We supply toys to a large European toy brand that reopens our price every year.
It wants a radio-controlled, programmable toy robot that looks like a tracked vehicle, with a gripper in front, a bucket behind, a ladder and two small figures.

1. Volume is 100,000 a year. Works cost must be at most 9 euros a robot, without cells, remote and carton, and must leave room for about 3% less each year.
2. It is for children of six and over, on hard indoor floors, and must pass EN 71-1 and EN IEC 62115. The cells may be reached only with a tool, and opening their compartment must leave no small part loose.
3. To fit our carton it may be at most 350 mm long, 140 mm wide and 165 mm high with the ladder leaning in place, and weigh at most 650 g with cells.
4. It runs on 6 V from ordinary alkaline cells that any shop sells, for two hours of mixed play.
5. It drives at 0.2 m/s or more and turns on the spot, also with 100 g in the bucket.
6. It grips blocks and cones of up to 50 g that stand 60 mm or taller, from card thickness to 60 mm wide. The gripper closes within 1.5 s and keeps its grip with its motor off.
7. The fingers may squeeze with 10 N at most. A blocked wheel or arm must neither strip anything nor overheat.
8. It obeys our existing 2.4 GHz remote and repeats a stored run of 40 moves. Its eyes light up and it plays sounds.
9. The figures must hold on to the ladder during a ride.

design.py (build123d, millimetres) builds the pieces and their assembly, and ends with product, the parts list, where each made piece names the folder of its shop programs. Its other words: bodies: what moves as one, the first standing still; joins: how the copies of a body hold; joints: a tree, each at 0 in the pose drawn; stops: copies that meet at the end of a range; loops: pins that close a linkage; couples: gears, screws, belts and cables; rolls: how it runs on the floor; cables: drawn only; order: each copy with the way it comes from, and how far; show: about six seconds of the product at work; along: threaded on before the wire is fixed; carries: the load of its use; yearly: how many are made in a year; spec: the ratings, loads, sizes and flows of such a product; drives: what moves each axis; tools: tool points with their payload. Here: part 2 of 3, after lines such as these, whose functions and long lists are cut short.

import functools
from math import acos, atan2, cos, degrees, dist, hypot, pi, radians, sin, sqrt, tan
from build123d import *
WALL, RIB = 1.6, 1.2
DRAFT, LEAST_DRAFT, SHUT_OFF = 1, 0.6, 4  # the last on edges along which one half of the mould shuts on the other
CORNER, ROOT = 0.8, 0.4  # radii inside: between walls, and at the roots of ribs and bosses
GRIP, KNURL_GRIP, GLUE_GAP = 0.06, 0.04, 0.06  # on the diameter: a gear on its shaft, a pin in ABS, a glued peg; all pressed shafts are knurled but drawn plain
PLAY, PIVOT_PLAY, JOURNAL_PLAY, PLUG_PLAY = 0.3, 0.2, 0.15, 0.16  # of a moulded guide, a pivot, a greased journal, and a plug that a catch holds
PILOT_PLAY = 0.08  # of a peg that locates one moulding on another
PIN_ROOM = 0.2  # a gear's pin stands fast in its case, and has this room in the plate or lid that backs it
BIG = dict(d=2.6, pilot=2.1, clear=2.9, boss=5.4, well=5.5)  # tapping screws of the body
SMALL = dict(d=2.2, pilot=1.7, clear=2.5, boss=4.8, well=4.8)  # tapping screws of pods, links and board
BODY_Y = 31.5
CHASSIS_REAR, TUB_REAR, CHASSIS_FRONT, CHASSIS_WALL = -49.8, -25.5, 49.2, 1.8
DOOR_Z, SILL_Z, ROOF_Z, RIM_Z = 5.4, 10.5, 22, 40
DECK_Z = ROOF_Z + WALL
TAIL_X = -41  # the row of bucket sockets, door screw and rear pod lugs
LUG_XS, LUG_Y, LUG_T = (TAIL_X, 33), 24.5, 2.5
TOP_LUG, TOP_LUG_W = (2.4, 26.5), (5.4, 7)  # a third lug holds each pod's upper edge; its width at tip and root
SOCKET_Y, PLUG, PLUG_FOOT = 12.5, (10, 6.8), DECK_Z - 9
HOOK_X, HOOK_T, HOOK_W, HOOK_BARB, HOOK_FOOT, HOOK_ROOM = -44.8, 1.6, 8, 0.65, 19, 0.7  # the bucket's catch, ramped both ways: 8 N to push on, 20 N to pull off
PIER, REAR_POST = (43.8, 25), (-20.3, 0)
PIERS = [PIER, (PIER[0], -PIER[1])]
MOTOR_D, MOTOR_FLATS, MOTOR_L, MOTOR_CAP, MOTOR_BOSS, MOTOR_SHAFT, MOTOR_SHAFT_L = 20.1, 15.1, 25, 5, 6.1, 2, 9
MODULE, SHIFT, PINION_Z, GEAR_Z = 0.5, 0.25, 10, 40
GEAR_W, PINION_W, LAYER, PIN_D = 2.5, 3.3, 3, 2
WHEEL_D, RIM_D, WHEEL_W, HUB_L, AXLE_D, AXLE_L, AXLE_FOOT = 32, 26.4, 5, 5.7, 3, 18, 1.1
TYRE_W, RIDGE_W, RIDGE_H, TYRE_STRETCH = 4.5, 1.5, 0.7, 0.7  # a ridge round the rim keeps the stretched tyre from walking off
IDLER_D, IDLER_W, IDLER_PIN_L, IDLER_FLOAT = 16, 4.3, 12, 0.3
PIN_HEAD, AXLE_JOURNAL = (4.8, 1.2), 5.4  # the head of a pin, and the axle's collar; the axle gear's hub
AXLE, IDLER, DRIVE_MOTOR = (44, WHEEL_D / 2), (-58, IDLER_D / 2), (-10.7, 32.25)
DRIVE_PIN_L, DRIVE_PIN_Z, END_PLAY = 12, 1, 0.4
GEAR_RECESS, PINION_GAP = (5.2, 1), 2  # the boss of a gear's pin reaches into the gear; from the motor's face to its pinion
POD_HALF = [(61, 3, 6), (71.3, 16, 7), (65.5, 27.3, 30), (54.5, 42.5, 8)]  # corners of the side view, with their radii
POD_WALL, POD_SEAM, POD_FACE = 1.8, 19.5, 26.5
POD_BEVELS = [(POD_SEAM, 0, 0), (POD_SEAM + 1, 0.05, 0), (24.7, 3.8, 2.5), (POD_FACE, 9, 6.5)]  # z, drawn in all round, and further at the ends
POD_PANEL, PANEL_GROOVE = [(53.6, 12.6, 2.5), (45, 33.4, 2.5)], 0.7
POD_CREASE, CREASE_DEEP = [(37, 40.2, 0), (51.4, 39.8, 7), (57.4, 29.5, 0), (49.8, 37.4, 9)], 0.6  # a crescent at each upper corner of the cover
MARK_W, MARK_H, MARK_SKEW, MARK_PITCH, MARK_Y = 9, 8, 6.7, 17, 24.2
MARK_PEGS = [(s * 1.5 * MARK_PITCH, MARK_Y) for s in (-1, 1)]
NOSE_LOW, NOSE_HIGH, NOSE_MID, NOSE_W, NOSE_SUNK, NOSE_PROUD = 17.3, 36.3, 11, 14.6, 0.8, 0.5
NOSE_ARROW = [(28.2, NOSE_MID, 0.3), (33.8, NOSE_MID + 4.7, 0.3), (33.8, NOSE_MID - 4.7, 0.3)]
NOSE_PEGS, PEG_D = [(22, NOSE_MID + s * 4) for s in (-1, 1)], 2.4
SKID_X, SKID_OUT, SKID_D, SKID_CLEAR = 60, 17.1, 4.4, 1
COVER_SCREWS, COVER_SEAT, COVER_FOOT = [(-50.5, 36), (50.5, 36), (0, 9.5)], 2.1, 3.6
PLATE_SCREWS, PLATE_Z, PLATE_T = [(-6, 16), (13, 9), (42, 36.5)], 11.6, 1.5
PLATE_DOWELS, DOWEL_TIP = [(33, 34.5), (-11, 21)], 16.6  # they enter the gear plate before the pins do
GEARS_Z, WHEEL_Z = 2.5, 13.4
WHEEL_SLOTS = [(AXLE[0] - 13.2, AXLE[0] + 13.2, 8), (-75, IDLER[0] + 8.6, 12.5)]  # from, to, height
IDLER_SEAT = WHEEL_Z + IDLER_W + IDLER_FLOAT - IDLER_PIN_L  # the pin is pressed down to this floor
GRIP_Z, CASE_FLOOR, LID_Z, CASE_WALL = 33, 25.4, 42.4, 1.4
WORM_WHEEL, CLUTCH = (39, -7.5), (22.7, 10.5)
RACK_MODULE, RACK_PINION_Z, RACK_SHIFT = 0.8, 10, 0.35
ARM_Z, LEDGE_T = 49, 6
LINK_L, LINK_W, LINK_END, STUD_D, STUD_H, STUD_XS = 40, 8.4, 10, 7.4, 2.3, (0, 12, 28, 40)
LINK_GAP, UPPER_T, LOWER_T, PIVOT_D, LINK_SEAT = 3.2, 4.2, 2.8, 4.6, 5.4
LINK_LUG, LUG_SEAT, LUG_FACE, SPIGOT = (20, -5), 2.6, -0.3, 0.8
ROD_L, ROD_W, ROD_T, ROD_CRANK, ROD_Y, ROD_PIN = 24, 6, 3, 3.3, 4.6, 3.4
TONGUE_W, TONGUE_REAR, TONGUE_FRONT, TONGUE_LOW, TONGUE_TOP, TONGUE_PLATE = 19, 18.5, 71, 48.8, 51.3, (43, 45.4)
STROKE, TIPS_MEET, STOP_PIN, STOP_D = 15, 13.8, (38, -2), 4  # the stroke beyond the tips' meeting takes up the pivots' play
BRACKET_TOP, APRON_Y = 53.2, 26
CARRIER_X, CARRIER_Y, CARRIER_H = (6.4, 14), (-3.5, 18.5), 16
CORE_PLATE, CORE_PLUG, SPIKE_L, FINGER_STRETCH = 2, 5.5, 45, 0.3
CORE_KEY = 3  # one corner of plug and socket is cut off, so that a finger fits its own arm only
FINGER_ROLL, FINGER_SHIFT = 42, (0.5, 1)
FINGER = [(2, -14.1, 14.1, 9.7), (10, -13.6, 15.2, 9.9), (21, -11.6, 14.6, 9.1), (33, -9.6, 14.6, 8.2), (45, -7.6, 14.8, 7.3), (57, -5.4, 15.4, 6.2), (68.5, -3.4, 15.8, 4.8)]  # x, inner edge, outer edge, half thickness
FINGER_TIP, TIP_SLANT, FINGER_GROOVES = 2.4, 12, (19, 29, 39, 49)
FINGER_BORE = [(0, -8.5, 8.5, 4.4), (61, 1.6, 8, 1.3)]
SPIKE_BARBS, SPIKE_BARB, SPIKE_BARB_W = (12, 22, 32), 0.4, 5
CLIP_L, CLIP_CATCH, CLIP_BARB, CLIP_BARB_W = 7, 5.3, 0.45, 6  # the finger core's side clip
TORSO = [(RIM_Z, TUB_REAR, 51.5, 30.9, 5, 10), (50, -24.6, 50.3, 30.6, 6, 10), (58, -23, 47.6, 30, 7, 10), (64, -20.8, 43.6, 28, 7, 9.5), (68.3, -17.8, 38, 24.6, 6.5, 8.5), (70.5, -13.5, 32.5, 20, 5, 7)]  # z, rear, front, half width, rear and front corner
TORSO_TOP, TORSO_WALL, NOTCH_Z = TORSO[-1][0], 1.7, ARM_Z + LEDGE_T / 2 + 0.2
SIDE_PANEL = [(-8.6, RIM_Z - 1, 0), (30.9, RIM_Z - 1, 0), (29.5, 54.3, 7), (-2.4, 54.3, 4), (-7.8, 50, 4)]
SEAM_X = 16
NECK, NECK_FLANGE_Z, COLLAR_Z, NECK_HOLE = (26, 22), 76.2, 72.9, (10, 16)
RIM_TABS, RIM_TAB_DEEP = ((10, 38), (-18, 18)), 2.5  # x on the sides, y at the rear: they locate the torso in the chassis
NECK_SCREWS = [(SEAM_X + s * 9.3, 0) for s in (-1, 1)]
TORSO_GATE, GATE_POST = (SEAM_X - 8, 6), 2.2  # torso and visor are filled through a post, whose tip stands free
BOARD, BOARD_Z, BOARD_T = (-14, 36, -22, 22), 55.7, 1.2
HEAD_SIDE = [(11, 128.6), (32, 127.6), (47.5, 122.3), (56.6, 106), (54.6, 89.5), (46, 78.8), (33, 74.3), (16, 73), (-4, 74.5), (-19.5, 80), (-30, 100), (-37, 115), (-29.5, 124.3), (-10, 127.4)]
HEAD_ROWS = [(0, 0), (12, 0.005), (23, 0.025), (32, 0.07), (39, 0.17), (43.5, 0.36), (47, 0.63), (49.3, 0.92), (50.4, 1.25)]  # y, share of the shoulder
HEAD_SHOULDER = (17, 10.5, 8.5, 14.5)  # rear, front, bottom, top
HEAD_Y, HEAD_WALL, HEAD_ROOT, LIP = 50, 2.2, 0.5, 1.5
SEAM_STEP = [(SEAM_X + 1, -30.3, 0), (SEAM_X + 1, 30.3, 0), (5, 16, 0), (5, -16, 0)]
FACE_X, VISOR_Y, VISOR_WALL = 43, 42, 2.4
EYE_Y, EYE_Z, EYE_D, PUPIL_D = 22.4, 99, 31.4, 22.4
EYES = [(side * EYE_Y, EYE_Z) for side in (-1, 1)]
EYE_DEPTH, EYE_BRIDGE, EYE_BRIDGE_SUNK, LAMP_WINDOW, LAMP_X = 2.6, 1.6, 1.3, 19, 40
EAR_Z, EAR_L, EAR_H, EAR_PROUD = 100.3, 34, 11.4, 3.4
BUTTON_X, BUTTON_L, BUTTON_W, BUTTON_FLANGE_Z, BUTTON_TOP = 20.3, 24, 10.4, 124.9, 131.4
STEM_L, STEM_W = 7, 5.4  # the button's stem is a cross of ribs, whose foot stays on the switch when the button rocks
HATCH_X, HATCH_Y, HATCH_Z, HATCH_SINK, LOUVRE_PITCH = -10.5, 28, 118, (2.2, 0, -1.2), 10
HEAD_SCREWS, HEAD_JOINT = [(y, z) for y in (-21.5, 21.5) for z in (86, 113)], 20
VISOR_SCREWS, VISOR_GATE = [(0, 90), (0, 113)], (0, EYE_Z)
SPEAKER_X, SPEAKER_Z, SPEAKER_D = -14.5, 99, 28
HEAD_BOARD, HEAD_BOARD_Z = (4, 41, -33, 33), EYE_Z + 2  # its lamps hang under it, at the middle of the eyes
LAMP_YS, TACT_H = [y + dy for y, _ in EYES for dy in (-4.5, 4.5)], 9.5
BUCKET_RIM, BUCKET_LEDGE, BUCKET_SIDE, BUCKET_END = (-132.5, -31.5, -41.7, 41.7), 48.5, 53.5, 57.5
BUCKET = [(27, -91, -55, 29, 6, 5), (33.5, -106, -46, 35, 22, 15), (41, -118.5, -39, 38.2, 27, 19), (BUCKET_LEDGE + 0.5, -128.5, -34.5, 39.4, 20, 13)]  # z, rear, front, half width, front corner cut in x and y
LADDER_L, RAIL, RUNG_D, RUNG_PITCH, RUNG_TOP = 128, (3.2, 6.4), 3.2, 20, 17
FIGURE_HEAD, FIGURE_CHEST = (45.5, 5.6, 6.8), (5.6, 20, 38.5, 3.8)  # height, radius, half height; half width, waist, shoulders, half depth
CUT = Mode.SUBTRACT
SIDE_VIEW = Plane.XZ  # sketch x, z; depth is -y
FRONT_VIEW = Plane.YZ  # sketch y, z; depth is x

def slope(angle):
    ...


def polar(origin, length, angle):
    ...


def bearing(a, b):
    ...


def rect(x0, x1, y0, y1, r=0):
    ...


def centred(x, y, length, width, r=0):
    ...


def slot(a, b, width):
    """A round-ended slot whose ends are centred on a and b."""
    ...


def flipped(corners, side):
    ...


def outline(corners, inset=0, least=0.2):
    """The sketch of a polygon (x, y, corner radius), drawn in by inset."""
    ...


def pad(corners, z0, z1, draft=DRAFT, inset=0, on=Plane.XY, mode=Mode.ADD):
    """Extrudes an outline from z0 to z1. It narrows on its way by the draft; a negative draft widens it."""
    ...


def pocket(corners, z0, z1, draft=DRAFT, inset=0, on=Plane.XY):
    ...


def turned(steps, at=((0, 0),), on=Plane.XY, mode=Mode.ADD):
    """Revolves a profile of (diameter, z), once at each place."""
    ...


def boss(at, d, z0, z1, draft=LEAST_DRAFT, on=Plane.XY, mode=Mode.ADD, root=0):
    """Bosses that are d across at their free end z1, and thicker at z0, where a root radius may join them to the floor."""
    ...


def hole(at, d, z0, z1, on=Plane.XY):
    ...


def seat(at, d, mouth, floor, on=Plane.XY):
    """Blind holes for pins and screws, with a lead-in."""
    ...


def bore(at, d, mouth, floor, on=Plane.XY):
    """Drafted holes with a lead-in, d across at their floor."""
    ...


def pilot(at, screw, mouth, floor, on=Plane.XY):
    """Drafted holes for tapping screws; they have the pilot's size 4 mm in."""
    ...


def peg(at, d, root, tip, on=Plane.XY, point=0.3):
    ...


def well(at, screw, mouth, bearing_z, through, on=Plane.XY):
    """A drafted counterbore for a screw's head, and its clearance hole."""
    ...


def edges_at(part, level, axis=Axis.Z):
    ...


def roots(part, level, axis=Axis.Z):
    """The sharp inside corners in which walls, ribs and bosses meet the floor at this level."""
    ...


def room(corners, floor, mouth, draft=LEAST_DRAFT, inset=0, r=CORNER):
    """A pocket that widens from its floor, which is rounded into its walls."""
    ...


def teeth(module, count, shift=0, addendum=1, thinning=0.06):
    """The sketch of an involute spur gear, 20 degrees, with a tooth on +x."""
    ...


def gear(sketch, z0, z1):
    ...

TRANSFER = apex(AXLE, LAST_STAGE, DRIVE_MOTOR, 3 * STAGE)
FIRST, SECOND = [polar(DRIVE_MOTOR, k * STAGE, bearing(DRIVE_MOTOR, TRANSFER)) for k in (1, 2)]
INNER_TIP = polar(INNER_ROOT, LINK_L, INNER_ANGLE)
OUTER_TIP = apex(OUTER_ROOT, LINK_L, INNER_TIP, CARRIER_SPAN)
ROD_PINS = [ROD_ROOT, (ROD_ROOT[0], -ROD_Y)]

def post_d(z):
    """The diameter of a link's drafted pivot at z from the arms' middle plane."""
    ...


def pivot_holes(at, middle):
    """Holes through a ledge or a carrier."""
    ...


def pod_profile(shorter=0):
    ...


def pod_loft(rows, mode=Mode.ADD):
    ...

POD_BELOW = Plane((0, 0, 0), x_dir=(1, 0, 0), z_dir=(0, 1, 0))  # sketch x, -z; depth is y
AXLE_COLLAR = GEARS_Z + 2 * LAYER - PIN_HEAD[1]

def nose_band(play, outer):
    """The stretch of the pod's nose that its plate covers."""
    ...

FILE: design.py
def make_pod_tub_right():
    """The pod's inner part, which is also the drive's gear case."""
    lean = lambda z: (POD_SEAM - z) * slope(DRAFT)
    with BuildPart() as tub:
        pod_loft([(0, lean(0), 2.5), (3, lean(3), 0), (POD_SEAM, 0, 0)])
        turned([(SKID_D - 1.2, SKID_CLEAR), (SKID_D, SKID_CLEAR + 0.6), (SKID_D, 7)], [(SKID_X, -SKID_OUT)], POD_BELOW)
        pod_loft([(WALL, POD_WALL + lean(WALL), 1.7), (3.7, POD_WALL + lean(3.7), 0), (POD_SEAM, POD_WALL, 0)], CUT)
        fillet(roots(tub, WALL), POD_WALL / 2)
        with BuildPart(mode=CUT):  # the nose plate's recess, in which an arrow stays standing
            add(nose_band(0.1, 2))
            pocket(NOSE_ARROW, 40, 80, 0, inset=0.1, on=FRONT_VIEW)
        hole(NOSE_PEGS, PEG_D, 64, 75, FRONT_VIEW)
        for x0, x1, high in WHEEL_SLOTS:  # the wheels reach the floor through these
            pocket(rect(x0, x1, 0, high), WHEEL_Z - 0.6, POD_SEAM, -SHUT_OFF)
        boss(PLATE_SCREWS, SMALL["boss"], WALL, PLATE_Z, root=ROOT)
        x, y = PLATE_SCREWS[-1]  # the boss above the axle is tied to the wall
        pad(rect(x - RIB / 2, x + RIB / 2, y, POD_HALF[-1][1] - 1), PLATE_Z, WALL, -LEAST_DRAFT)
        pilot(PLATE_SCREWS, SMALL, PLATE_Z, WALL)
        boss(PLATE_DOWELS, 3.6, WALL, PLATE_Z, root=ROOT)
        boss(PLATE_DOWELS, PEG_D - PILOT_PLAY - 0.05, PLATE_Z, DOWEL_TIP - 1)
        turned([(PEG_D - PILOT_PLAY - 0.05, DOWEL_TIP - 1), (1.2, DOWEL_TIP)], PLATE_DOWELS)
        for at, d, top in ((FIRST, 4, GEARS_Z + GEAR_RECESS[1]), (SECOND, 3.7, GEARS_Z + LAYER + GEAR_RECESS[1]), (TRANSFER, 3.7, GEARS_Z + 2 * LAYER)):
            boss([at], d, WALL, top - 0.1, root=ROOT)
            bore([at], PIN_D, top - 0.1, DRIVE_PIN_Z)  # the pin stands fast at the floor
        boss([AXLE], 6, WALL, AXLE_COLLAR - 0.4, root=ROOT)
        bore([AXLE], AXLE_D + 0.1, AXLE_COLLAR - 0.4, AXLE_FOOT - 0.1)
        with BuildPart():  # the idler's boss fills the pod's corner
            pad(slot(IDLER, polar(IDLER, 5, 244), 6.4), WHEEL_Z - 0.7, WALL, -LEAST_DRAFT)
            pod_loft([(WALL, 1.2, 1.7), (3.7, 1.2, 0), (POD_SEAM, 0.9, 0)], Mode.INTERSECT)
        boss([IDLER], 5.6, WHEEL_Z - 0.7, WHEEL_Z)
        seat([IDLER], AXLE_D - KNURL_GRIP, WHEEL_Z, IDLER_SEAT)
        bore([IDLER], AXLE_D, 0, IDLER_SEAT - WALL)
        seat([DRIVE_MOTOR], MOTOR_BOSS + 0.25, 0, WALL)
        for x, y in COVER_SCREWS:
            pad(slot((x, y), (x, y + (1.6 if y > 20 else -2)), 7.6), WALL, COVER_FOOT)
        well(COVER_SCREWS, SMALL, 0, COVER_SEAT, COVER_FOOT)
        for x in LUG_XS:
            lug = [(x - 4.5, 0, 0), (x + 4.5, 0, 0), (x + 4, BODY_Y - LUG_Y + 4, 3.5), (x - 4, BODY_Y - LUG_Y + 4, 3.5)]
            pad(lug, SILL_Z, SILL_Z - LUG_T, 0, on=POD_BELOW)
            hole([(x, BODY_Y - LUG_Y)], BIG["clear"], SILL_Z, SILL_Z - LUG_T, POD_BELOW)
        x, reach, (tip, root) = TOP_LUG[0], BODY_Y - TOP_LUG[1], TOP_LUG_W
        pad([(x - root / 2, 0, 0), (x + root / 2, 0, 0), (x + tip / 2, reach + 3, 2.4), (x - tip / 2, reach + 3, 2.4)], RIM_Z, RIM_Z - LUG_T, 0, on=POD_BELOW)
        hole([(x, reach)], SMALL["clear"], RIM_Z, RIM_Z - LUG_T, POD_BELOW)
    return tub.part


def mirrored(piece, plane):
    with BuildPart() as other:
        add(piece.mirror(plane))
    return other.part


def make_pod_tub_left():
    return mirrored(make_pod_tub_right(), Plane.YZ)


def marks():
    for k in range(-2, 3):
        yield [(k * MARK_PITCH + (dx * MARK_W + dy * MARK_SKEW) / 2, MARK_Y + dy * MARK_H / 2, 0.4) for dx, dy in ((-1, -1), (1, -1), (1, 1), (-1, 1))]


def make_pod_cover():
    """The same cover serves both sides, so its marks lean forward on the right and backward on the left."""
    inside, lip_z = POD_FACE - POD_WALL, POD_SEAM - 1.7
    _, inset, shorter = POD_BEVELS[-1]
    panel = POD_PANEL + [(-x, y, r) for x, y, r in POD_PANEL[::-1]]
    with BuildPart() as cover:
        pod_loft(POD_BEVELS)
        pad(pod_profile(), POD_SEAM, lip_z, 2, inset=POD_WALL + 0.15)
        pocket(panel, POD_FACE - PANEL_GROOVE, POD_FACE + 0.1, -5)  # the panel, with a groove round it
        pad(panel, POD_FACE - PANEL_GROOVE, POD_FACE, 5, inset=PANEL_GROOVE)
        with BuildPart(mode=CUT):
            for end in (-1, 1):
                pad([(end * x, y, r) for x, y, r in POD_CREASE], POD_SEAM + 1, POD_FACE, 0)
            pod_loft([(z - CREASE_DEEP, *drawn_in) for z, *drawn_in in POD_BEVELS], CUT)
        with BuildPart(mode=CUT):
            pod_loft([(lip_z, 2.95, 0), (20.6, 3.05, 0.3), (23.2, 5, 2.5), (inside, inset + 0.2, shorter)])
            boss(COVER_SCREWS, SMALL["boss"], POD_FACE, COVER_FOOT, mode=CUT)
        boss(COVER_SCREWS, SMALL["boss"], lip_z, COVER_FOOT)
        pilot(COVER_SCREWS, SMALL, COVER_FOOT, 21.5)
        for side in (-1, 1):  # the lip leaves room for the wheels
            pocket(rect(side * 30, side * 75, 0, 27), lip_z, POD_SEAM, 0)
        for mark in marks():
            pocket(mark, inside, POD_FACE, 0, inset=-0.15)
        peg(MARK_PEGS, PEG_D - GLUE_GAP, inside, inside - 2.5)
    return cover.part


def make_mark_strip():
    """It lies behind the cover's five windows."""
    inside = POD_FACE - POD_WALL
    with BuildPart() as strip:
        pad(centred(0, MARK_Y, 86, MARK_H + 3, 1.5), inside - RIB, inside, 0)
        for mark in marks():
            pad(mark, inside, POD_FACE - 0.2, 2)
        hole(MARK_PEGS, PEG_D, inside - RIB, inside)
    return strip.part


def make_nose_plate():
    with BuildPart() as plate:
        add(nose_band(0, NOSE_PROUD))
        pocket(NOSE_ARROW, 40, 80, 0, on=FRONT_VIEW)
        peg(NOSE_PEGS, PEG_D - GLUE_GAP, 68.1, 64.6, FRONT_VIEW)
    return plate.part


def make_gear_plate_right():
    """Its blind seats shut in the three gear pins; pins, teeth and journals are greased."""
    edge = [(-9.5, 12.7, 3), (5, 14, 2), (9.5, 6.2, 2), (17, 6.2, 3), (53, 11, 5), (53, 23, 5), (45.3, 30.5, 3), (45.3, 39.7, 2.5), (40, 39.7, 2), (-4, 33, 5), (-15.8, 21, 4)]
    floor, first_face = DRIVE_PIN_Z + DRIVE_PIN_L + END_PLAY, GEARS_Z + GEAR_W + PINION_W + 0.2
    with BuildPart() as plate:
        pad(edge, PLATE_Z, PLATE_Z + PLATE_T, 0)
        boss([FIRST], 4.4, PLATE_Z, first_face)
        boss([FIRST, SECOND, TRANSFER], 4.2, PLATE_Z + PLATE_T, floor + RIB)
        seat([FIRST], PIN_D + PIN_ROOM, first_face, floor)
        seat([SECOND, TRANSFER], PIN_D + PIN_ROOM, PLATE_Z, floor)
        seat([AXLE], AXLE_JOURNAL + JOURNAL_PLAY, PLATE_Z, WHEEL_Z)
        seat(PLATE_DOWELS[:1], PEG_D + 0.05, PLATE_Z, WHEEL_Z)
        pocket(slot(*(polar(PLATE_DOWELS[1], way * 0.4, bearing(*PLATE_DOWELS)) for way in (-1, 1)), PEG_D + 0.05), PLATE_Z, WHEEL_Z, 0)
        hole(PLATE_SCREWS, SMALL["clear"], PLATE_Z, WHEEL_Z)
    return plate.part


def make_gear_plate_left():
    return mirrored(make_gear_plate_right(), Plane.YZ)


def pinion_teeth():
    return teeth(MODULE, PINION_Z, SHIFT, addendum=0.92)


def make_motor_pinion():
    """Its nose and pointed teeth find the pod's hole and the first gear; the shaft's end stops the press."""
    depth = MOTOR_SHAFT_L - PINION_GAP
    with BuildPart() as pinion:
        gear(pinion_teeth(), 0, 4.4)
        turned([(6.4, 0), (6.4, 3.2), (3.9, 4.4)], mode=Mode.INTERSECT)
        turned([(3.9, 4), (3.8, depth + 0.6), (3, depth + 1)])
        seat([(0, 0)], MOTOR_SHAFT - GRIP, 0, depth)
    return pinion.part


def make_compound_gear():
    with BuildPart() as compound:
        gear(teeth(MODULE, GEAR_Z, -SHIFT), 0, GEAR_W)
        turned([(15.6, GEAR_W - 1), (15.8, GEAR_W)], mode=CUT)
        turned([(7.6, GEAR_W - 1), (7.5, GEAR_W)])
        gear(pinion_teeth(), GEAR_W, GEAR_W + PINION_W)
        hole([(0, 0)], GEAR_RECESS[0], 0, GEAR_RECESS[1])
        seat([(0, 0)], PIN_D + 0.15, GEAR_RECESS[1], GEAR_W + PINION_W)
    return compound.part


def make_transfer_gear():
    """It carries the drive forward from the second stage to the axle."""
    with BuildPart() as transfer:
        gear(teeth(MODULE, GEAR_Z, -SHIFT), 0, GEAR_W)
        turned([(15.6, GEAR_W - 1), (15.8, GEAR_W)], mode=CUT)
        boss([(0, 0)], 5.4, GEAR_W - 1, PINION_W + GEAR_W - LAYER)
        seat([(0, 0)], PIN_D + 0.15, 0, PINION_W)
    return transfer.part


def make_axle_gear():
    """Its hub is the axle's outer journal."""
    hub = WHEEL_Z - GEARS_Z - 2 * LAYER
    with BuildPart() as last:
        gear(teeth(MODULE, GEAR_Z, -SHIFT), 0, GEAR_W)
        turned([(15.6, GEAR_W - 1), (15.8, GEAR_W)], mode=CUT)
        turned([(7.6, GEAR_W - 1), (7.5, GEAR_W + 0.3), (AXLE_JOURNAL, GEAR_W + 0.3), (AXLE_JOURNAL, hub - 0.3), (AXLE_JOURNAL - 0.6, hub)])
        seat([(0, 0)], AXLE_D - GRIP, 0, hub)
    return last.part


def axle_profile():
    """The gear is pressed down to the collar, and the wheel down to the gear."""
    (d, high), collar = PIN_HEAD, AXLE_COLLAR - AXLE_FOOT
    return [(AXLE_D - 0.6, 0), (AXLE_D, 0.3), (AXLE_D, collar), (d, collar), (d, collar + high), (AXLE_D, collar + high), (AXLE_D, AXLE_L - 0.3), (AXLE_D - 0.6, AXLE_L)]


def make_axle():  # knurled under gear and wheel
    with BuildPart() as axle:
        turned(axle_profile())
    return axle.part


def dished_wheel(rim, d, hub, bore):
    """A rim, a web on the inner side and a hub."""
    turned(rim)
    turned([(d - 3.4, WALL), (d - 3.2, rim[-1][1])], mode=CUT)
    boss([(0, 0)], 6.4, WALL, hub)
    seat([(0, 0)], bore, 0, hub)


TYRE_MID = WHEEL_W - TYRE_W / 2


def rim_profile(d, z0):
    """The wheel's rim with its ridge, and the tyre's bore."""
    low, high, ridge = TYRE_MID - RIDGE_W / 2, TYRE_MID + RIDGE_W / 2, d + 2 * RIDGE_H
    return [(d, z0), (d, low - 0.2), (ridge, low + 0.2), (ridge, high - 0.2), (d, high + 0.2), (d, WHEEL_W)]


def make_wheel():
    with BuildPart() as wheel:
        dished_wheel(rim_profile(RIM_D, 0), RIM_D, HUB_L, AXLE_D - KNURL_GRIP)
    return wheel.part


def make_tyre():
    edge = WHEEL_W - TYRE_W
    with BuildPart() as tyre:
        turned([(WHEEL_D - 1.2, edge), (WHEEL_D, edge + 0.6), (WHEEL_D, WHEEL_W - 0.6), (WHEEL_D - 1.2, WHEEL_W)])
        turned(rim_profile(RIM_D - TYRE_STRETCH, edge), mode=CUT)
        with PolarLocations(WHEEL_D / 2, 24, start_angle=7.5):  # tread
            Box(1.2, 1.2, 4 * WHEEL_W, mode=CUT)
    return tyre.part


def make_idler():  # smooth, so that it skids in a turn
    with BuildPart() as idler:
        dished_wheel([(IDLER_D - 1.6, 0), (IDLER_D - 0.2, 0.8), (IDLER_D, IDLER_W / 2), (IDLER_D - 0.2, IDLER_W - 0.8), (IDLER_D - 1.6, IDLER_W)], IDLER_D - 0.8, IDLER_W, AXLE_D + JOURNAL_PLAY)
    return idler.part


def headed_pin(length):
    d, high = PIN_HEAD
    with BuildPart() as pin:
        turned([(d - 0.6, -high), (d, 0.3 - high), (d, 0), (AXLE_D, 0), (AXLE_D, length - 0.3), (AXLE_D - 0.6, length)])
    return pin.part


def make_idler_pin():
    return headed_pin(IDLER_PIN_L)


# ======== Torso and head ========
def torso_plan(row):
    _, rear, front, half, rear_r, front_r = row
    return [(rear, -half, rear_r), (front, -half, front_r), (front, half, front_r), (rear, half, rear_r)]


@functools.cache
def torso_body(wall=0):
    """The torso's skin, or the room that lies a wall inside it."""
    sections = []
    for row, lean in zip(TORSO, (5, 10, 22, 42, 60, 72)):
        z = row[0] - wall * (sin(radians(lean)) if row[0] < TORSO_TOP else 1) - bool(wall) * (row[0] == RIM_Z)
        sections.append(Pos(0, 0, z) * outline(torso_plan(row), wall * cos(radians(lean))))
    return Solid.make_loft([s.outer_wire() for s in sections])


def rim_tabs():
    """Ribs on the torso's wall, and their ends that reach down inside the chassis's rim."""
    side_y, rear_x = BODY_Y - 1.9, TUB_REAR + 1.9
    for x in RIM_TABS[0]:
        for side in (-1, 1):
            yield [rect(x - RIB / 2, x + RIB / 2, side * (side_y - 1.7), side * y) for y in (BODY_Y + 2, side_y)]
    for y in RIM_TABS[1]:
        yield [rect(x, rear_x + 1.7, y - RIB / 2, y + RIB / 2) for x in (TUB_REAR - 2, rear_x)]


def make_torso():
    with BuildPart() as torso:
        add(torso_body())
        with BuildPart(mode=CUT):  # shallow panel on the chest
            pad([(34, -8.5, 0), (52, -19, 0), (52, 19, 0), (34, 8.5, 0)], 61.5, TORSO_TOP + 1, 0)
            add(torso_body(0.4), mode=CUT)
        for side in (-1, 1):  # raised side panels
            with BuildPart():
                pad(SIDE_PANEL, side * 29.5, side * 32, 4, on=SIDE_VIEW)
                pad(rect(-20, 40, -BODY_Y + 0.1, BODY_Y - 0.1), RIM_Z, 60, 2, mode=Mode.INTERSECT)
        with BuildPart(mode=CUT):
            add(torso_body(TORSO_WALL))
            pocket(slot(REAR_POST, (TUB_REAR - 3, 0), BIG["boss"]), RIM_Z - 2, TORSO_TOP, -LEAST_DRAFT)
            for x, y in PIERS:
                pocket(slot((x, y), (x + 2, 1.25 * y), BIG["boss"]), LID_Z + WALL, TORSO_TOP, -LEAST_DRAFT)
            for rib, _ in rim_tabs():
                pocket(rib, RIM_Z - 2, TORSO_TOP, -LEAST_DRAFT)
        for _, tab in rim_tabs():
            pad(tab, RIM_Z, RIM_Z - RIM_TAB_DEEP, 4)
        pocket(rect(47, 60, -APRON_Y - 0.3, APRON_Y + 0.3), NOTCH_Z, RIM_Z - 1, -DRAFT)  # the arm bracket comes out here
        pilot([REAR_POST], BIG, RIM_Z, 55)
        pilot(PIERS, BIG, LID_Z + WALL, 54)
        collar = centred(SEAM_X, 0, NECK[0] + 4, NECK[1] + 4, 5)  # the head sits on it
        pad(collar, TORSO_TOP, COLLAR_Z)
        pocket(collar, TORSO_TOP, COLLAR_Z, -DRAFT, inset=1.85)
        boss([TORSO_GATE], GATE_POST, TORSO_TOP, COLLAR_Z, DRAFT)
        hole(NECK_SCREWS, BIG["clear"], TORSO_TOP - 3, TORSO_TOP)
        pocket(centred(SEAM_X, 0, *NECK_HOLE, 3), TORSO_TOP - 3, TORSO_TOP, 0)
    return torso.part


def make_neck():
    tube = centred(SEAM_X, 0, *NECK, 3)
    with BuildPart() as neck:
        pad(tube, NECK_FLANGE_Z, TORSO_TOP)
        pad(centred(SEAM_X, 0, NECK[0] + 2, NECK[1] + 8, 3), NECK_FLANGE_Z, NECK_FLANGE_Z + WALL, 0)
        fillet(roots(neck, NECK_FLANGE_Z), CORNER)
        with BuildPart(mode=CUT) as hollow:
            pad(tube, TORSO_TOP, NECK_FLANGE_Z, inset=WALL)
            boss(NECK_SCREWS, BIG["boss"], NECK_FLANGE_Z, TORSO_TOP, mode=CUT)
            fillet(edges_at(hollow, NECK_FLANGE_Z), CORNER)
        pilot(NECK_SCREWS, BIG, TORSO_TOP, NECK_FLANGE_Z + 2)
        pocket(centred(SEAM_X, 0, *NECK_HOLE, 3), NECK_FLANGE_Z, NECK_FLANGE_Z + 2, 0)
    return neck.part


@functools.cache
def head_body(wall=0):
    """The head's skin, or what lies a wall inside it: its side view, shrinking toward two flat cheeks."""
    xs, zs = zip(*HEAD_SIDE)
    rear, front, bottom, top = HEAD_SHOULDER
    sections = {}
    for k, (y, share) in enumerate(HEAD_ROWS):
        (y0, share0), (y1, share1) = HEAD_ROWS[max(k - 1, 0)], HEAD_ROWS[min(k + 1, len(HEAD_ROWS) - 1)]
        lean = atan2((share1 - share0) * sum(HEAD_SHOULDER) / 4, y1 - y0) * bool(y)
        along = lambda v, all_v, low, high: v + share * (low - (low + high) * (v - min(all_v)) / (max(all_v) - min(all_v)))
        points = [Vector(along(x, xs, rear, front), y - wall * sin(lean), along(z, zs, bottom, top)) for x, z in HEAD_SIDE]
        inward = [(b - a).cross(Vector(0, -1, 0)).normalized() for a, b in zip(points[-1:] + points, points[1:] + points[:1])]
        points = [p + n * (wall * cos(lean)) for p, n in zip(points, inward)]
        steps = [sum(dist(a, b) for a, b in zip(HEAD_SIDE[:n], (HEAD_SIDE * 2)[1:])) for n in range(len(HEAD_SIDE) + 1)]
        start = HEAD_SIDE.index((-30, 100))
        steps = [s - steps[start] for s in steps[start:-1]] + [s + steps[-1] - steps[start] for s in steps[: start + 1]]
        for side in (-1, 1):
            sections[side * y] = Wire([Edge.make_spline([(p.X, side * p.Y, p.Z) for p in points[start:] + points[:start]], periodic=True, parameters=steps)])
    half, fall = HEAD_Y - wall, 60 * slope(LEAST_DRAFT)
    cheeks = Face(Wire.make_polygon([(SEAM_X + dx, side * y, 60) for side in (-1, 1) for dx, y in ((-60, half - fall), (0, half), (60, half - fall))[::side]]))
    return (Solid.make_loft([sections[y] for y in sorted(sections)]) & Solid.extrude(cheeks, (0, 0, 80))).solid()


def front_zone():
    """What belongs to the front shell: all ahead of the seam, which steps back round the button."""
    with BuildPart() as zone:
        pad(rect(SEAM_X, 120, -90, 90), 30, 170, 0)
        pad(SEAM_STEP, 120, 170, 0)
    return zone.part


def lip_zone(reach, margin):
    with BuildPart() as zone:
        pad(rect(SEAM_X - 1, SEAM_X + reach, -60, 60), 60, 140, 0)
        pocket(rect(0, 30, -32 - margin, 32 + margin), 118, 140, 0)
        pocket(rect(0, 30, -16 - margin, 16 + margin), 60, 80, 0)
        pocket(rect(0, 30, -70, 70), EAR_Z - 9.5 - margin, EAR_Z + 9.5 + margin, 0)
    return zone.part


def seam_notch(middle, length, width, r, lean):
    """An opening across the seam, drafted into both shells."""
    side = [(-length / 2, width / 2, r), (0, width / 2 + length / 2 * slope(lean), 0), (length / 2, width / 2, r)]
    return [(SEAM_X + x, middle + y, r) for x, y, r in side + flipped(side, -1)[::-1]]


VISOR = rect(-VISOR_Y, VISOR_Y, 75.5, 126, 13)
EAR_OPENING = seam_notch(EAR_Z, EAR_L + 0.3, EAR_H + 0.2, EAR_H / 2, LEAST_DRAFT + 0.1)
BUTTON = centred(BUTTON_X, 0, BUTTON_L, BUTTON_W, BUTTON_W / 2)
NECK_OPENING = seam_notch(0, NECK[0] + 0.2, NECK[1] - 0.2, 3, SHUT_OFF)  # its four corners hold the neck
EAR_FLANGE_Y = HEAD_Y - HEAD_WALL - 0.3

def inner_ribs(root, board_end):
    """Cut from either shell's room, from the seam to the far wall: webs that take the head board, and ribs behind the ears."""
    way = 1 if root > SEAM_X else -1
    for side in (-1, 1):
        with BuildPart(mode=Mode.PRIVATE) as ribs:
            pad(rect(side * 21.5 - RIB / 2, side * 21.5 + RIB / 2, 87, 113), HEAD_JOINT + 0.2 if way > 0 else HEAD_BOARD[0] + 4, root, -LEAST_DRAFT, on=FRONT_VIEW)
            pocket(rect(-30, 30, HEAD_BOARD_Z - 0.05, HEAD_BOARD_Z + BOARD_T + 0.15), board_end, SEAM_X, -LEAST_DRAFT, on=FRONT_VIEW)
            pad(rect(side * 43.8, side * 52, EAR_Z - RIB / 2, EAR_Z + RIB / 2), SEAM_X + way * (EAR_L / 2 - 1), root, -LEAST_DRAFT, on=FRONT_VIEW)
            pocket(rect(side * (EAR_FLANGE_Y - RIB - 0.05), side * 53, 80, 120), SEAM_X + way * (EAR_L / 2 + 2.7), SEAM_X, -LEAST_DRAFT, on=FRONT_VIEW)
        add(ribs.part, mode=CUT)


def shell_openings():
    for side in (-1, 1):
        pocket(EAR_OPENING, side * (EAR_FLANGE_Y - 0.5), side * 60, 0, on=SIDE_VIEW)
    pocket(NECK_OPENING, 70, 78, 0)
    pocket(NECK_OPENING, NECK_FLANGE_Z - 0.6, NECK_FLANGE_Z + 0.4, -40)  # clears the radius under the neck's flange


def visor_room(inset, back=0):
    """The recess in the face, with a rounded floor."""
    with BuildPart() as room:
        pad(VISOR, FACE_X - back, 70, -DRAFT, inset=inset, on=FRONT_VIEW)
        fillet(room.faces().sort_by(Axis.X)[0].edges(), 4.5 + back)
    return room.part


def make_head_front():
    with BuildPart() as shell:
        add(head_body())
        add(front_zone(), mode=Mode.INTERSECT)
        add(visor_room(0), mode=CUT)
        add(head_body(HEAD_WALL / 2) & lip_zone(LIP + 0.2, 0), mode=CUT)  # rebate for the rear shell's lip
        with BuildPart(mode=CUT) as core:
            add(head_body(HEAD_WALL))
            with BuildPart(mode=CUT):  # the face, from behind
                add(visor_room(-WALL, WALL))
                pad(rect(FACE_X + 3, 70, -60, 60), 60, 140, 0)
            fillet(core.edges(Select.NEW), HEAD_ROOT)
            boss(HEAD_SCREWS, BIG["boss"], FACE_X - WALL, HEAD_JOINT, on=FRONT_VIEW, mode=CUT, root=CORNER)
            inner_ribs(FACE_X + 4, HEAD_BOARD[1] - 3)
        shell_openings()
        pocket([(4, 120, 0), (24, 120, 0), (24, 126.2, 0), (4, 126.55, 0)], -22, 22, 0, on=SIDE_VIEW)  # a flat in the ceiling, which lets the core out
        pocket(BUTTON, 124, 135, 0, inset=-0.2)
        pilot(HEAD_SCREWS, BIG, HEAD_JOINT, FACE_X - 2.5, FRONT_VIEW)
        hole(VISOR_SCREWS, BIG["clear"], FACE_X - WALL, FACE_X, FRONT_VIEW)
        hole([VISOR_GATE], GATE_POST + 2, FACE_X - WALL, FACE_X, FRONT_VIEW)  # room for the stub of the visor's gate
        boss(EYES, LAMP_WINDOW, FACE_X, LAMP_X, on=FRONT_VIEW, mode=CUT)  # the lamps shine through these onto the backs of the eye rings
    return shell.part


def make_head_rear():
    sunk = Pos(*HATCH_SINK)
    with BuildPart() as shell:
        add(head_body())
        add(front_zone(), mode=CUT)
        add(head_body(HEAD_WALL / 2 + 0.05) & lip_zone(LIP, 0.3))
        with BuildPart(mode=CUT):  # the sunken hatch
            pad(rect(-HATCH_Y, HATCH_Y, HATCH_Z, 140, 2), HATCH_X, -45, -DRAFT, on=FRONT_VIEW)
            add(sunk * head_body(), mode=CUT)
        louvres = Plane((-28, 0, 126.2), x_dir=(0, 1, 0), z_dir=(cos(radians(27)), 0, sin(radians(27))))
        hole([(k * LOUVRE_PITCH, 0) for k in range(-2, 3)], 8, -12, 12, louvres)
        with BuildPart(mode=CUT) as core:
            add(head_body(HEAD_WALL))
            with BuildPart(mode=CUT):
                pad(rect(-HATCH_Y - 2, HATCH_Y + 2, HATCH_Z - 1.7, 140, 4), HATCH_X + 2, -45, -LEAST_DRAFT, on=FRONT_VIEW)
                add(sunk * head_body(HEAD_WALL), mode=CUT)
            with BuildPart(mode=CUT):  # the speaker's seat
                turned([(SPEAKER_D + 1.2, -45), (SPEAKER_D + 0.6, SPEAKER_X)], [(0, SPEAKER_Z)], FRONT_VIEW)
                turned([(SPEAKER_D - 3.2, -45), (SPEAKER_D - 2.5, SPEAKER_X)], [(0, SPEAKER_Z)], FRONT_VIEW, CUT)
            fillet(core.edges(Select.NEW), HEAD_ROOT)
            boss([polar((0, SPEAKER_Z), SPEAKER_D / 2 + 1.15, turn) for turn in (0, 90, 180, 270)], 2, -45, SPEAKER_X + 2, on=FRONT_VIEW, mode=CUT)
            boss(HEAD_SCREWS, 8.2, -45, HEAD_JOINT, on=FRONT_VIEW, mode=CUT)
            fillet(core.edges(Select.NEW), HEAD_ROOT)
            inner_ribs(-45, HEAD_BOARD[0] - 0.1)
            web_roots = core.edges().filter_by(lambda edge: abs(abs(edge.center().Y) - HEAD_SCREWS[-1][0]) < RIB and edge.center().X < SPEAKER_X)
            fillet(web_roots.filter_by(lambda edge: abs((edge @ 0 - edge @ 1).Z) > 5), ROOT)
        boss(HEAD_SCREWS, 7.9, SEAM_X - 1, HEAD_JOINT, 2, on=FRONT_VIEW)
        well(HEAD_SCREWS, BIG, -45, HEAD_JOINT - WALL, HEAD_JOINT, FRONT_VIEW)
        for k in range(-2, 3):  # sound slots
            half = sqrt(11**2 - (4 * k) ** 2) - 1
            pocket(slot((-half, SPEAKER_Z + 4 * k), (half, SPEAKER_Z + 4 * k), 2), -40, SPEAKER_X - 1, 0, on=FRONT_VIEW)
        shell_openings()
    return shell.part


def eye_bridges(side, play):
    """Four sunken bridges, on which an eye ring lies, hold the pupil in the visor."""
    centre = (side * EYE_Y, EYE_Z)
    with BuildPart() as bridges:
        for turn in (45, 135):
            pad(slot(polar(centre, EYE_D, turn), polar(centre, -EYE_D, turn), EYE_BRIDGE + 2 * play), FACE_X, 60, 0, on=FRONT_VIEW)
        add(Pos(-EYE_BRIDGE_SUNK, 0, 0) * head_body(), mode=Mode.INTERSECT)
    return bridges.part


def eye_ring(side, play):
    """The ring-shaped window through the visor that an eye fills, less its bridges."""
    with BuildPart() as ring:
        turned([(EYE_D + 2 * play, FACE_X + 1), (EYE_D + 2 * play, 60)], [(side * EYE_Y, EYE_Z)], FRONT_VIEW)
        hole([(side * EYE_Y, EYE_Z)], PUPIL_D - 2 * play, FACE_X, 60, FRONT_VIEW)
        add(eye_bridges(side, 0.1 - play), mode=CUT)
    return ring.part


def make_visor():
    with BuildPart() as visor:
        add(head_body())
        add(visor_room(0.15), mode=Mode.INTERSECT)
        with BuildPart(mode=CUT):
            add(head_body(VISOR_WALL))
            boss(VISOR_SCREWS, BIG["boss"], 60, FACE_X, on=FRONT_VIEW, mode=CUT)
            boss([VISOR_GATE], GATE_POST, 60, FACE_X, on=FRONT_VIEW, mode=CUT)
        pilot(VISOR_SCREWS, BIG, FACE_X, FACE_X + 8.5, FRONT_VIEW)
        for side in (-1, 1):
            add(eye_ring(side, 0.1), mode=CUT)
    return visor.part


def make_eye_left():
    """A ring of diffusing plastic, open to the lamps from behind; notches in its back take the visor's bridges."""
    with BuildPart() as eye:
        add(eye_ring(1, 0))
        add(Pos(-EYE_DEPTH, 0, 0) * head_body(), mode=CUT)
        add(head_body(), mode=Mode.INTERSECT)
    return eye.part


def make_eye_right():
    with BuildPart() as eye:
        add(mirror(make_eye_left(), Plane.XZ, mode=Mode.PRIVATE))
    return eye.part


def make_ear():
    """About the middle of its flange's outer face; z points outward."""
    capsule, top = centred(0, 0, EAR_L, EAR_H, EAR_H / 2), HEAD_Y - EAR_FLANGE_Y + EAR_PROUD
    rows = [(0, 0), (top - 3.6, 0.1), (top - 2, 0.7), (top - 0.7, 2), (top, 4)]
    dome = lambda inset: [Pos(0, 0, z - inset * bool(z)) * outline(capsule, i + inset) for z, i in rows]
    with BuildPart() as ear:
        loft(dome(0))
        with BuildPart(mode=CUT):  # two rings
            for x in (-9, 9):
                pad(centred(x, 0, 0.9, 20), top - 3, 10, -3)
            loft(dome(0.45), mode=CUT)
        pad(centred(0, 0, EAR_L + 5, EAR_H + 3, 6), -RIB, 0, 0)
        loft([Pos(0, 0, z) * outline(capsule, i) for z, i in ((-RIB, 1.6), (top - 3.5, 1.8), (top - 1.9, 3.6))], ruled=True, mode=CUT)
    return ear.part


def make_button():
    foot = HEAD_BOARD_Z + BOARD_T + TACT_H
    rows = [(BUTTON_FLANGE_Z, 0), (BUTTON_TOP - 3, 0.1), (BUTTON_TOP - 2.4, 1.2), (BUTTON_TOP - 0.7, 2.2), (BUTTON_TOP, 3.8)]
    knee, roof = BUTTON_TOP - 4, BUTTON_TOP - 1.6
    quarter = [(STEM_L / 2, RIB / 2, ROOT), (RIB / 2, RIB / 2, CORNER), (RIB / 2, STEM_W / 2, ROOT)]
    cross = [(BUTTON_X + side * x, side * y, r) for side in (1, -1) for x, y, r in flipped(quarter, -1)[::-1] + quarter]
    with BuildPart() as button:
        loft([Pos(0, 0, z) * outline(BUTTON, inset) for z, inset in rows], ruled=True)
        pad(BUTTON, BUTTON_FLANGE_Z - RIB, BUTTON_FLANGE_Z, 0, inset=-1.3)
        fillet(roots(button, BUTTON_FLANGE_Z), ROOT)
        with BuildPart(mode=CUT) as hollow:
            loft([Pos(0, 0, z) * outline(BUTTON, inset) for z, inset in ((BUTTON_FLANGE_Z - RIB, 1.4), (knee, 1.5), (roof, 3.6))], ruled=True)
            fillet(edges_at(hollow, knee) + edges_at(hollow, roof), CORNER)
        pad(cross, foot, roof + 0.1, -LEAST_DRAFT)  # presses the switch
        fillet(button.edges(Select.LAST).filter_by(lambda edge: edge.bounding_box().min.Z > knee), ROOT)
    return button.part


# ======== Arms ========
def make_tongue():
    """The slider, drawn fully out, with its rack on the tail."""
    half, sole, shoulder, wall_x = TONGUE_W / 2, LID_Z + 0.2, 45, 55.8
    pitch = pi * RACK_MODULE
    datum = CLUTCH[1] - RACK_MODULE * (RACK_PINION_Z / 2 + RACK_SHIFT)
    tip, root = datum + RACK_MODULE * 0.95, datum - RACK_MODULE * 1.25
    with BuildPart() as tongue:
        plan = [(TONGUE_REAR, -half, 0), (TONGUE_FRONT, -half, 3), (TONGUE_FRONT, half, 3), (shoulder, half, 0), (shoulder, tip, 0), (TONGUE_REAR, tip, 0)]
        pad(plan, TONGUE_LOW, TONGUE_TOP, 0)
        for k in range(-1, 9):  # the rack's gaps
            x, gap = CLUTCH[0] + k * pitch, lambda y: pitch / 4 + 0.05 + (y - datum) * slope(20)
            pocket([(x - gap(root), root, 0), (x + gap(root), root, 0), (x + gap(tip), tip, 0), (x - gap(tip), tip, 0)], TONGUE_LOW, TONGUE_TOP, 0)
        skirt = [(TONGUE_REAR, -half, 0), (wall_x, -half, 0), (wall_x, half, 0), (shoulder, half, 0), (shoulder, root - 0.6, 0), (TONGUE_REAR, root - 0.6, 0)]
        pad(skirt, TONGUE_LOW, sole, LEAST_DRAFT)
        pocket(skirt, sole, TONGUE_LOW, LEAST_DRAFT, inset=1.4)
        for at in ROD_PINS + [TONGUE_POST]:
            turned([(ROD_PIN + 0.1, TONGUE_LOW), (ROD_PIN, TONGUE_PLATE[1]), (PEG_D - GLUE_GAP, TONGUE_PLATE[1]), (PEG_D - GLUE_GAP, TONGUE_PLATE[0] + 0.4), (PEG_D - 0.5, TONGUE_PLATE[0] + 0.1)], [at])
        pad(rect(TONGUE_FRONT - 1.8, TONGUE_FRONT - 0.2, -1.2, 1.2), TONGUE_LOW, TONGUE_PLATE[1])
        peg([STOP_PIN], STOP_D, TONGUE_TOP, BRACKET_TOP)  # ends the stroke both ways
    return tongue.part


TONGUE_POST = (59, 0)


def make_tongue_plate():
    with BuildPart() as plate:
        pad([(56, -TONGUE_W / 2, 0.5), (TONGUE_FRONT + 1.5, -TONGUE_W / 2, 1.5), (TONGUE_FRONT + 1.5, TONGUE_W / 2, 1.5), (56, TONGUE_W / 2, 0.5)], *TONGUE_PLATE, 0)
        hole(ROD_PINS + [TONGUE_POST], PEG_D + 0.1, *TONGUE_PLATE)  # room for three pegs at once, which the glue fills
    return plate.part


def rod_side_view(below, above):
    """The rod's cranked middle line, thickened."""
    line = [(-20, -ROD_CRANK), (8.5, -ROD_CRANK), (13, 0), (ROD_L + 30, 0)]
    return [(x, z + ROD_T / 2 - 0.1 - below, 0) for x, z in line] + [(x, z + ROD_T / 2 - 0.1 + above, 0) for x, z in line[::-1]]


def make_rod():
    """From the tongue's pin at the origin along x to the inner link's lug; z = 0 is the arms' middle plane."""
    with BuildPart() as rod:
        pad(slot((0, 0), (ROD_L + 7, 0), ROD_W), -5, 5, 0)
        turned([(ROD_W + 1.6, -5), (ROD_W + 1.6, 5)])
        turned([(LINK_END, -5), (LINK_END, 5)], [(ROD_L, 0)])
        pad(rod_side_view(ROD_T / 2, ROD_T / 2), -10, 10, 0, on=SIDE_VIEW, mode=Mode.INTERSECT)
        hole([(0, 0)], ROD_PIN + 0.05 + PIVOT_PLAY, -5, 5)
        hole([(ROD_L, 0)], PIVOT_D + 0.05 + PIVOT_PLAY, -5, 5)
    return rod.part


PIVOTS = [(0, 0), (LINK_L, 0)]


def link_plate(face, thick):
    """A studded plate along x that grows from its inner face; z = 0 is the arms' middle plane."""
    way = 1 if face > 0 else -1
    top = face + way * thick
    pad(rect(0, LINK_L, -LINK_W / 2, LINK_W / 2), face, top)
    turned([(LINK_END, face), (LINK_END - 0.2, top - way * 0.4), (LINK_END - 1, top)], PIVOTS)
    turned([(STUD_D, top), (STUD_D - 0.1, top + way * (STUD_H - 0.5)), (STUD_D - 1.1, top + way * STUD_H)], [(x, 0) for x in STUD_XS])
    boss([(x, 0) for x in STUD_XS[1:-1]], 4.2, face, top + way * 0.6, DRAFT, mode=CUT)


def pivot_posts(at, tip, floor):
    """Pivots that hang from an upper link, each with the hole for the screw of the lower one."""
    turned([(post_d(LINK_GAP), LINK_GAP), (PIVOT_D, tip + 0.25), (PIVOT_D - 0.4, tip)], at)
    pilot(at, SMALL, tip, floor)


def upper_link(lug):
    top = LINK_GAP + UPPER_T
    with BuildPart() as link:
        link_plate(LINK_GAP, UPPER_T)
        pocket(slot((8, 0), (LINK_L - 8, 0), 5.2), LINK_GAP, top - WALL)
        pivot_posts(PIVOTS, -LINK_GAP - SPIGOT, top + 0.6)
        if lug:
            turned([(8.4, LINK_GAP), (8.2, top - 0.4), (7.4, top)], [LINK_LUG])
            pivot_posts([LINK_LUG], LUG_FACE - SPIGOT, top)
    return link.part


def lower_link(lug):
    bottom = -LINK_GAP - LOWER_T - STUD_H
    with BuildPart() as link:
        link_plate(-LINK_GAP, LOWER_T)
        hole(PIVOTS, PIVOT_D + 0.15, -LINK_GAP, -LINK_GAP - SPIGOT)
        well(PIVOTS, SMALL, bottom, -LINK_SEAT, -LINK_GAP)
        if lug:
            turned([(7.4, bottom), (8, bottom + 0.4), (8.2, -LINK_GAP), (8, LUG_FACE)], [LINK_LUG])
            hole([LINK_LUG], PIVOT_D + 0.15, LUG_FACE, LUG_FACE - SPIGOT)
            well([LINK_LUG], SMALL, bottom, -LUG_SEAT, 0)
    return link.part


def make_outer_link():
    return upper_link(False)


def make_outer_lower_link():
    return lower_link(False)


def make_inner_link_left():
    return upper_link(True)


def make_inner_link_right():
    return mirrored(upper_link(True), Plane.XZ)


def make_inner_lower_link_left():
    return lower_link(True)


def make_inner_lower_link_right():
    return mirrored(lower_link(True), Plane.XZ)


SOCKET_HALF = ((CARRIER_Y[1] - CARRIER_Y[0]) / 2 - WALL, CARRIER_H / 2 - WALL)
CARRIER_SOCKET = [(a * SOCKET_HALF[0] - dy, b * SOCKET_HALF[1] - dz, 1) for a, b, dy, dz in ((-1, -1, 0, 0), (1, -1, 0, 0), (1, 1, 0, CORE_KEY), (1, 1, CORE_KEY, 0), (-1, 1, 0, 0))]
CARRIER_PIVOTS = [(0, 0), (OUTER_TIP[0] - INNER_TIP[0], OUTER_TIP[1] - INNER_TIP[1])]


def make_carrier_left():
    """About its inner pivot."""
    tongue = [(7, -3.4, 0), (-4.3, -4.8, 4), (-4.3, 8.5, 2), (-9.4, 13.4, 0.6), (-1.6, 20.2, 4), (7, 18.3, 0)]
    with BuildPart() as carrier:
        for up in (-1, 1):
            loft([Pos(0, 0, up * z) * outline(rect(*CARRIER_X, *CARRIER_Y, 0.8), inset) for z, inset in ((0, 0), (CARRIER_H / 2 - 0.4, 0.1), (CARRIER_H / 2, 0.5))], ruled=True)
            pad(tongue, 0, up * LEDGE_T / 2)
            pocket([(-2.6, 4.2, 1), (4.9, 3.2, 1), (4.9, 12.4, 1), (-2.6, 11.4, 1)], up * LEDGE_T / 2, up * 0.8)
        pivot_holes(CARRIER_PIVOTS, 0)
        mouth = Plane((0, sum(CARRIER_Y) / 2, 0), x_dir=(0, 1, 0), z_dir=(1, 0, 0))
        pocket(CARRIER_SOCKET, CARRIER_X[1], CARRIER_X[0] + WALL, LEAST_DRAFT, on=mouth)
        groove = rect(CARRIER_X[0] - 0.4, CARRIER_X[1] - CLIP_CATCH + 0.1, CARRIER_Y[0] - 1, CARRIER_Y[0] + CLIP_BARB + 0.1)
        for up in (-1, 1):  # for the clip's barb
            pocket(groove, 0, up * CARRIER_H, -LEAST_DRAFT)
    return carrier.part


def make_carrier_right():
    return mirrored(make_carrier_left(), Plane.XZ)


def finger_section(x, inner, outer, half, inset=0):
    return FRONT_VIEW.offset(x) * outline(rect(inner, outer, -half, half, 0.88 * half), inset)


def bore_at(x, inset=0):
    root, end = FINGER_BORE
    return finger_section(*(a + (b - a) * x / end[0] for a, b in zip(root, end)), inset)


CLIP_FACE = -(CARRIER_Y[1] - CARRIER_Y[0]) / 2 - 0.1
CLIP_WINDOW = rect(CLIP_FACE - 0.1, CLIP_FACE + 1.1, -CLIP_BARB_W / 2 - 0.1, CLIP_BARB_W / 2 + 0.1)
FINGER_ON_CORE = Pos(CORE_PLATE, *FINGER_SHIFT) * Rot(-FINGER_ROLL, 0, 0)


def clip_window():
    """The way by which the mould reaches the clip's barb. Its three sides that leave the clip lean."""
    with BuildPart() as window:
        pad(CLIP_WINDOW, -CLIP_CATCH, CORE_PLATE, -SHUT_OFF, on=FRONT_VIEW)
        pad(rect(CLIP_WINDOW[0][0], 0, -10, 10), -CLIP_CATCH, CORE_PLATE, -LEAST_DRAFT, on=FRONT_VIEW, mode=Mode.INTERSECT)
    return window.part


def make_finger_core_left():
    """About the middle of the carrier's mouth: a plug, a plate with a side clip, and the spike for the finger."""
    half = (CARRIER_Y[1] - CARRIER_Y[0]) / 2
    with BuildPart() as core:
        pad(rect(-half - 1.35, half - 0.4, -7.4, 7.4, 1), CORE_PLATE, 0, on=FRONT_VIEW)
        pad(rect(-half - 1.3, CLIP_FACE, -7.3, 7.3, 0.5), 0, -CLIP_L, on=FRONT_VIEW)
        tip = CLIP_FACE + 0.1 + CLIP_BARB
        barb = [(-CLIP_CATCH, CLIP_FACE - 0.5, 0), (-CLIP_CATCH, tip, 0), (-CLIP_CATCH - 0.4, tip, 0), (0.1 - CLIP_L, CLIP_FACE - 0.2, 0), (0.1 - CLIP_L, CLIP_FACE - 0.5, 0)]
        add(clip_window(), mode=CUT)
        pad(barb, -CLIP_BARB_W / 2, CLIP_BARB_W / 2, 0)
        pad(CARRIER_SOCKET, 0, -CORE_PLUG, LEAST_DRAFT, inset=PLUG_PLAY / 2, on=FRONT_VIEW)
        pocket(CARRIER_SOCKET, -CORE_PLUG, 0, inset=1.3, on=FRONT_VIEW)
        loft([FINGER_ON_CORE * bore_at(x, -FINGER_STRETCH / 2) for x in (0, SPIKE_L)], ruled=True)
        with BuildPart():  # barbs on both sides of the spike
            for x in SPIKE_BARBS:
                loft([FINGER_ON_CORE * bore_at(x, -FINGER_STRETCH / 2 - SPIKE_BARB), FINGER_ON_CORE * bore_at(x + 2.5, 0)], ruled=True)
            pad(rect(0, SPIKE_L, -20, 20), -SPIKE_BARB_W / 2, SPIKE_BARB_W / 2, 0, mode=Mode.INTERSECT)
        loft([FINGER_ON_CORE * section for section in (finger_section(-CORE_PLATE, -4.4, 5.4, 2.4), finger_section(SPIKE_L - 3, 0.2, 4.8, 1))], ruled=True, mode=CUT)
    return core.part


def make_finger_core_right():
    return mirrored(make_finger_core_left(), Plane.XZ)


def make_finger():
    """Along x, with its gripping edge toward -y. Both faces are alike, so it serves both arms."""
    tip_x, tip_inner, tip_outer, _ = FINGER[-1]
    slant = Axis((tip_x, (tip_inner + tip_outer) / 2, 0), (0, 0, 1))
    tip = lambda ahead, inset: finger_section(tip_x + ahead, *FINGER[-1][1:], inset).rotate(slant, TIP_SLANT)
    skin = lambda inset: loft([finger_section(*row, inset) for row in FINGER[:-1]] + [tip(0, inset)], mode=Mode.PRIVATE)
    panel = [(9.5, 18, 0), (23, 4.6, 0.8), (54, 4.6, 0.8), (60, -9, 0), (75, -9, 0), (75, 20, 0), (9.5, 20, 0)]
    with BuildPart() as finger:
        add(skin(0))
        pocket(rect(7, 8, -20, 20), -15, 15, 0)  # ring groove
        for x in FINGER_GROOVES:
            pocket(slot((x - 1.5, 0.6), (x + 5.5, -15), 1.1), -15, 15, 0)
        pocket(panel, -15, 15, 0)
        add(skin(0.7))
        loft([finger_section(0, *FINGER[0][1:], 1.6), finger_section(*FINGER[0])], ruled=True)
        loft([tip(0, 0.7), tip(FINGER_TIP, 2)], ruled=True)
        loft([bore_at(x) for x in (0, FINGER_BORE[1][0])], ruled=True, mode=CUT)
    return finger.part


# ======== Bucket, ladder and figures ========
def bucket_body(wall=0):
    sections = []
    for z, rear, front, half, cut_x, cut_y in BUCKET:
        side = [(rear, half, 7), (front - cut_x, half, 7), (front, half - cut_y, 7)]
        sections.append((Pos(0, 0, z + wall) * outline(side + flipped(side, -1)[::-1], wall * 0.9)).outer_wire())
    return Solid.make_loft(sections)


def make_bucket():
    rim, (rear, front, _, _) = rect(*BUCKET_RIM, 6.5), BUCKET_RIM
    sockets = [centred(TAIL_X, side * SOCKET_Y, *PLUG, 1.5) for side in (-1, 1)]
    with BuildPart() as bucket:
        add(bucket_body())
        pad(rim, BUCKET_LEDGE, BUCKET_END)
        room(rim, BUCKET_LEDGE + 1.45, BUCKET_END, DRAFT, inset=1.8)
        dip = [(rear + 22, BUCKET_END + 1, 0), (rear + 30.5, BUCKET_SIDE, 4), (front - 13, BUCKET_SIDE, 2), (front - 7.5, BUCKET_END + 1, 0)]
        pocket(dip, -50, 50, 0, on=SIDE_VIEW)
        for socket in sockets:  # two plugs, hollow so that the ladder can stand in them
            pad(socket, DECK_Z, 47.5, -LEAST_DRAFT, inset=-0.5)
            pad(socket, DECK_Z, PLUG_FOOT, LEAST_DRAFT, inset=PLUG_PLAY / 2)
        # a hook between them snaps under the chassis's deck
        pad(rect(HOOK_X - HOOK_T, HOOK_X, -HOOK_W / 2, HOOK_W / 2), HOOK_FOOT, 37, -LEAST_DRAFT)
        tip, catch = HOOK_X + 0.1 + HOOK_BARB, ROOF_Z + 0.05
        barb = [(HOOK_X - 0.5, catch, 0), (HOOK_X, catch, 0), (tip, catch - 0.65, 0), (tip, catch - 1, 0), (HOOK_X - 0.1, HOOK_FOOT, 0), (HOOK_X - 0.5, HOOK_FOOT, 0)]
        pad(barb, 0.3 - HOOK_W / 2, HOOK_W / 2 - 0.3, 0, on=SIDE_VIEW)
        add(bucket_body(1.5), mode=CUT)
        for side in (-1, 1):
            pocket(centred(TAIL_X, side * SOCKET_Y, RAIL[1] + 0.2, RAIL[0] + 0.2, 0.5), DECK_Z - 7.4, 48, -LEAST_DRAFT)
    return bucket.part


def make_ladder():
    """It lies along x, with its foot at the origin."""
    wide, deep = RAIL
    with BuildPart() as ladder:
        for side in (-1, 1):
            y = side * SOCKET_Y
            with BuildPart():
                for up in (-1, 1):
                    pad(rect(-1, LADDER_L - 6, y - wide / 2, y + wide / 2), 0, up * deep / 2)
                    pad(rect(LADDER_L - 13, LADDER_L + 1, y - wide / 2 - 0.5, y + wide / 2 + 0.5, 1), 0, up * (deep / 2 + 1))
                side_view = [(0, -deep / 2, 3), (LADDER_L - 14, -deep / 2, 0), (LADDER_L - 11, -deep / 2 - 0.7, 0), (LADDER_L, -deep / 2 - 0.7, 3.8)]
                pad(side_view + flipped(side_view, -1)[::-1], -20, 20, 0, on=SIDE_VIEW, mode=Mode.INTERSECT)
        turned([(RUNG_D, -SOCKET_Y), (RUNG_D, SOCKET_Y)], [(LADDER_L - RUNG_TOP - k * RUNG_PITCH, 0) for k in range(5)], SIDE_VIEW)
    return ladder.part


FIGURE_PINS = [(0, 28), (0, FIGURE_HEAD[0])]


def figure_trunk(wall):
    """Helmet and chest of a figure, or the room in them: x to its left, y up, z forward."""
    (high, r, tall), (half, waist, shoulder, deep) = FIGURE_HEAD, FIGURE_CHEST
    with BuildPart() as trunk:
        with BuildSketch(Plane.XY):
            with Locations((0, high)):
                Ellipse(r - wall, tall - wall)
            split(bisect_by=Plane.YZ)
        revolve(axis=Axis.Y)
        chest = [(-half + 0.6, waist, 1.6), (half - 0.6, waist, 1.6), (half, shoulder, 2.4), (-half, shoulder, 2.4)]
        rows = [(wall - deep, 1), (wall / 2 + 1.1 - deep, 0.1), (0, 0), (deep - wall / 2 - 1.1, 0.1), (deep - wall, 1)]
        loft([Pos(0, 0, z) * outline(chest, wall + inset * (1 - wall / 2)) for z, inset in rows], ruled=True)
        if not wall:
            turned([(5, shoulder - 1), (5, shoulder + 2)], on=POD_BELOW)
    return trunk.part


def limb(points, d):
    """A round arm along an arc, or a straight leg."""
    line = Edge.make_three_point_arc(*points) if len(points) == 3 else Edge.make_line(*points)
    add(Solid.sweep(Face(Wire.make_circle(d / 2, Plane(line @ 0, z_dir=line % 0))), Wire([line])))
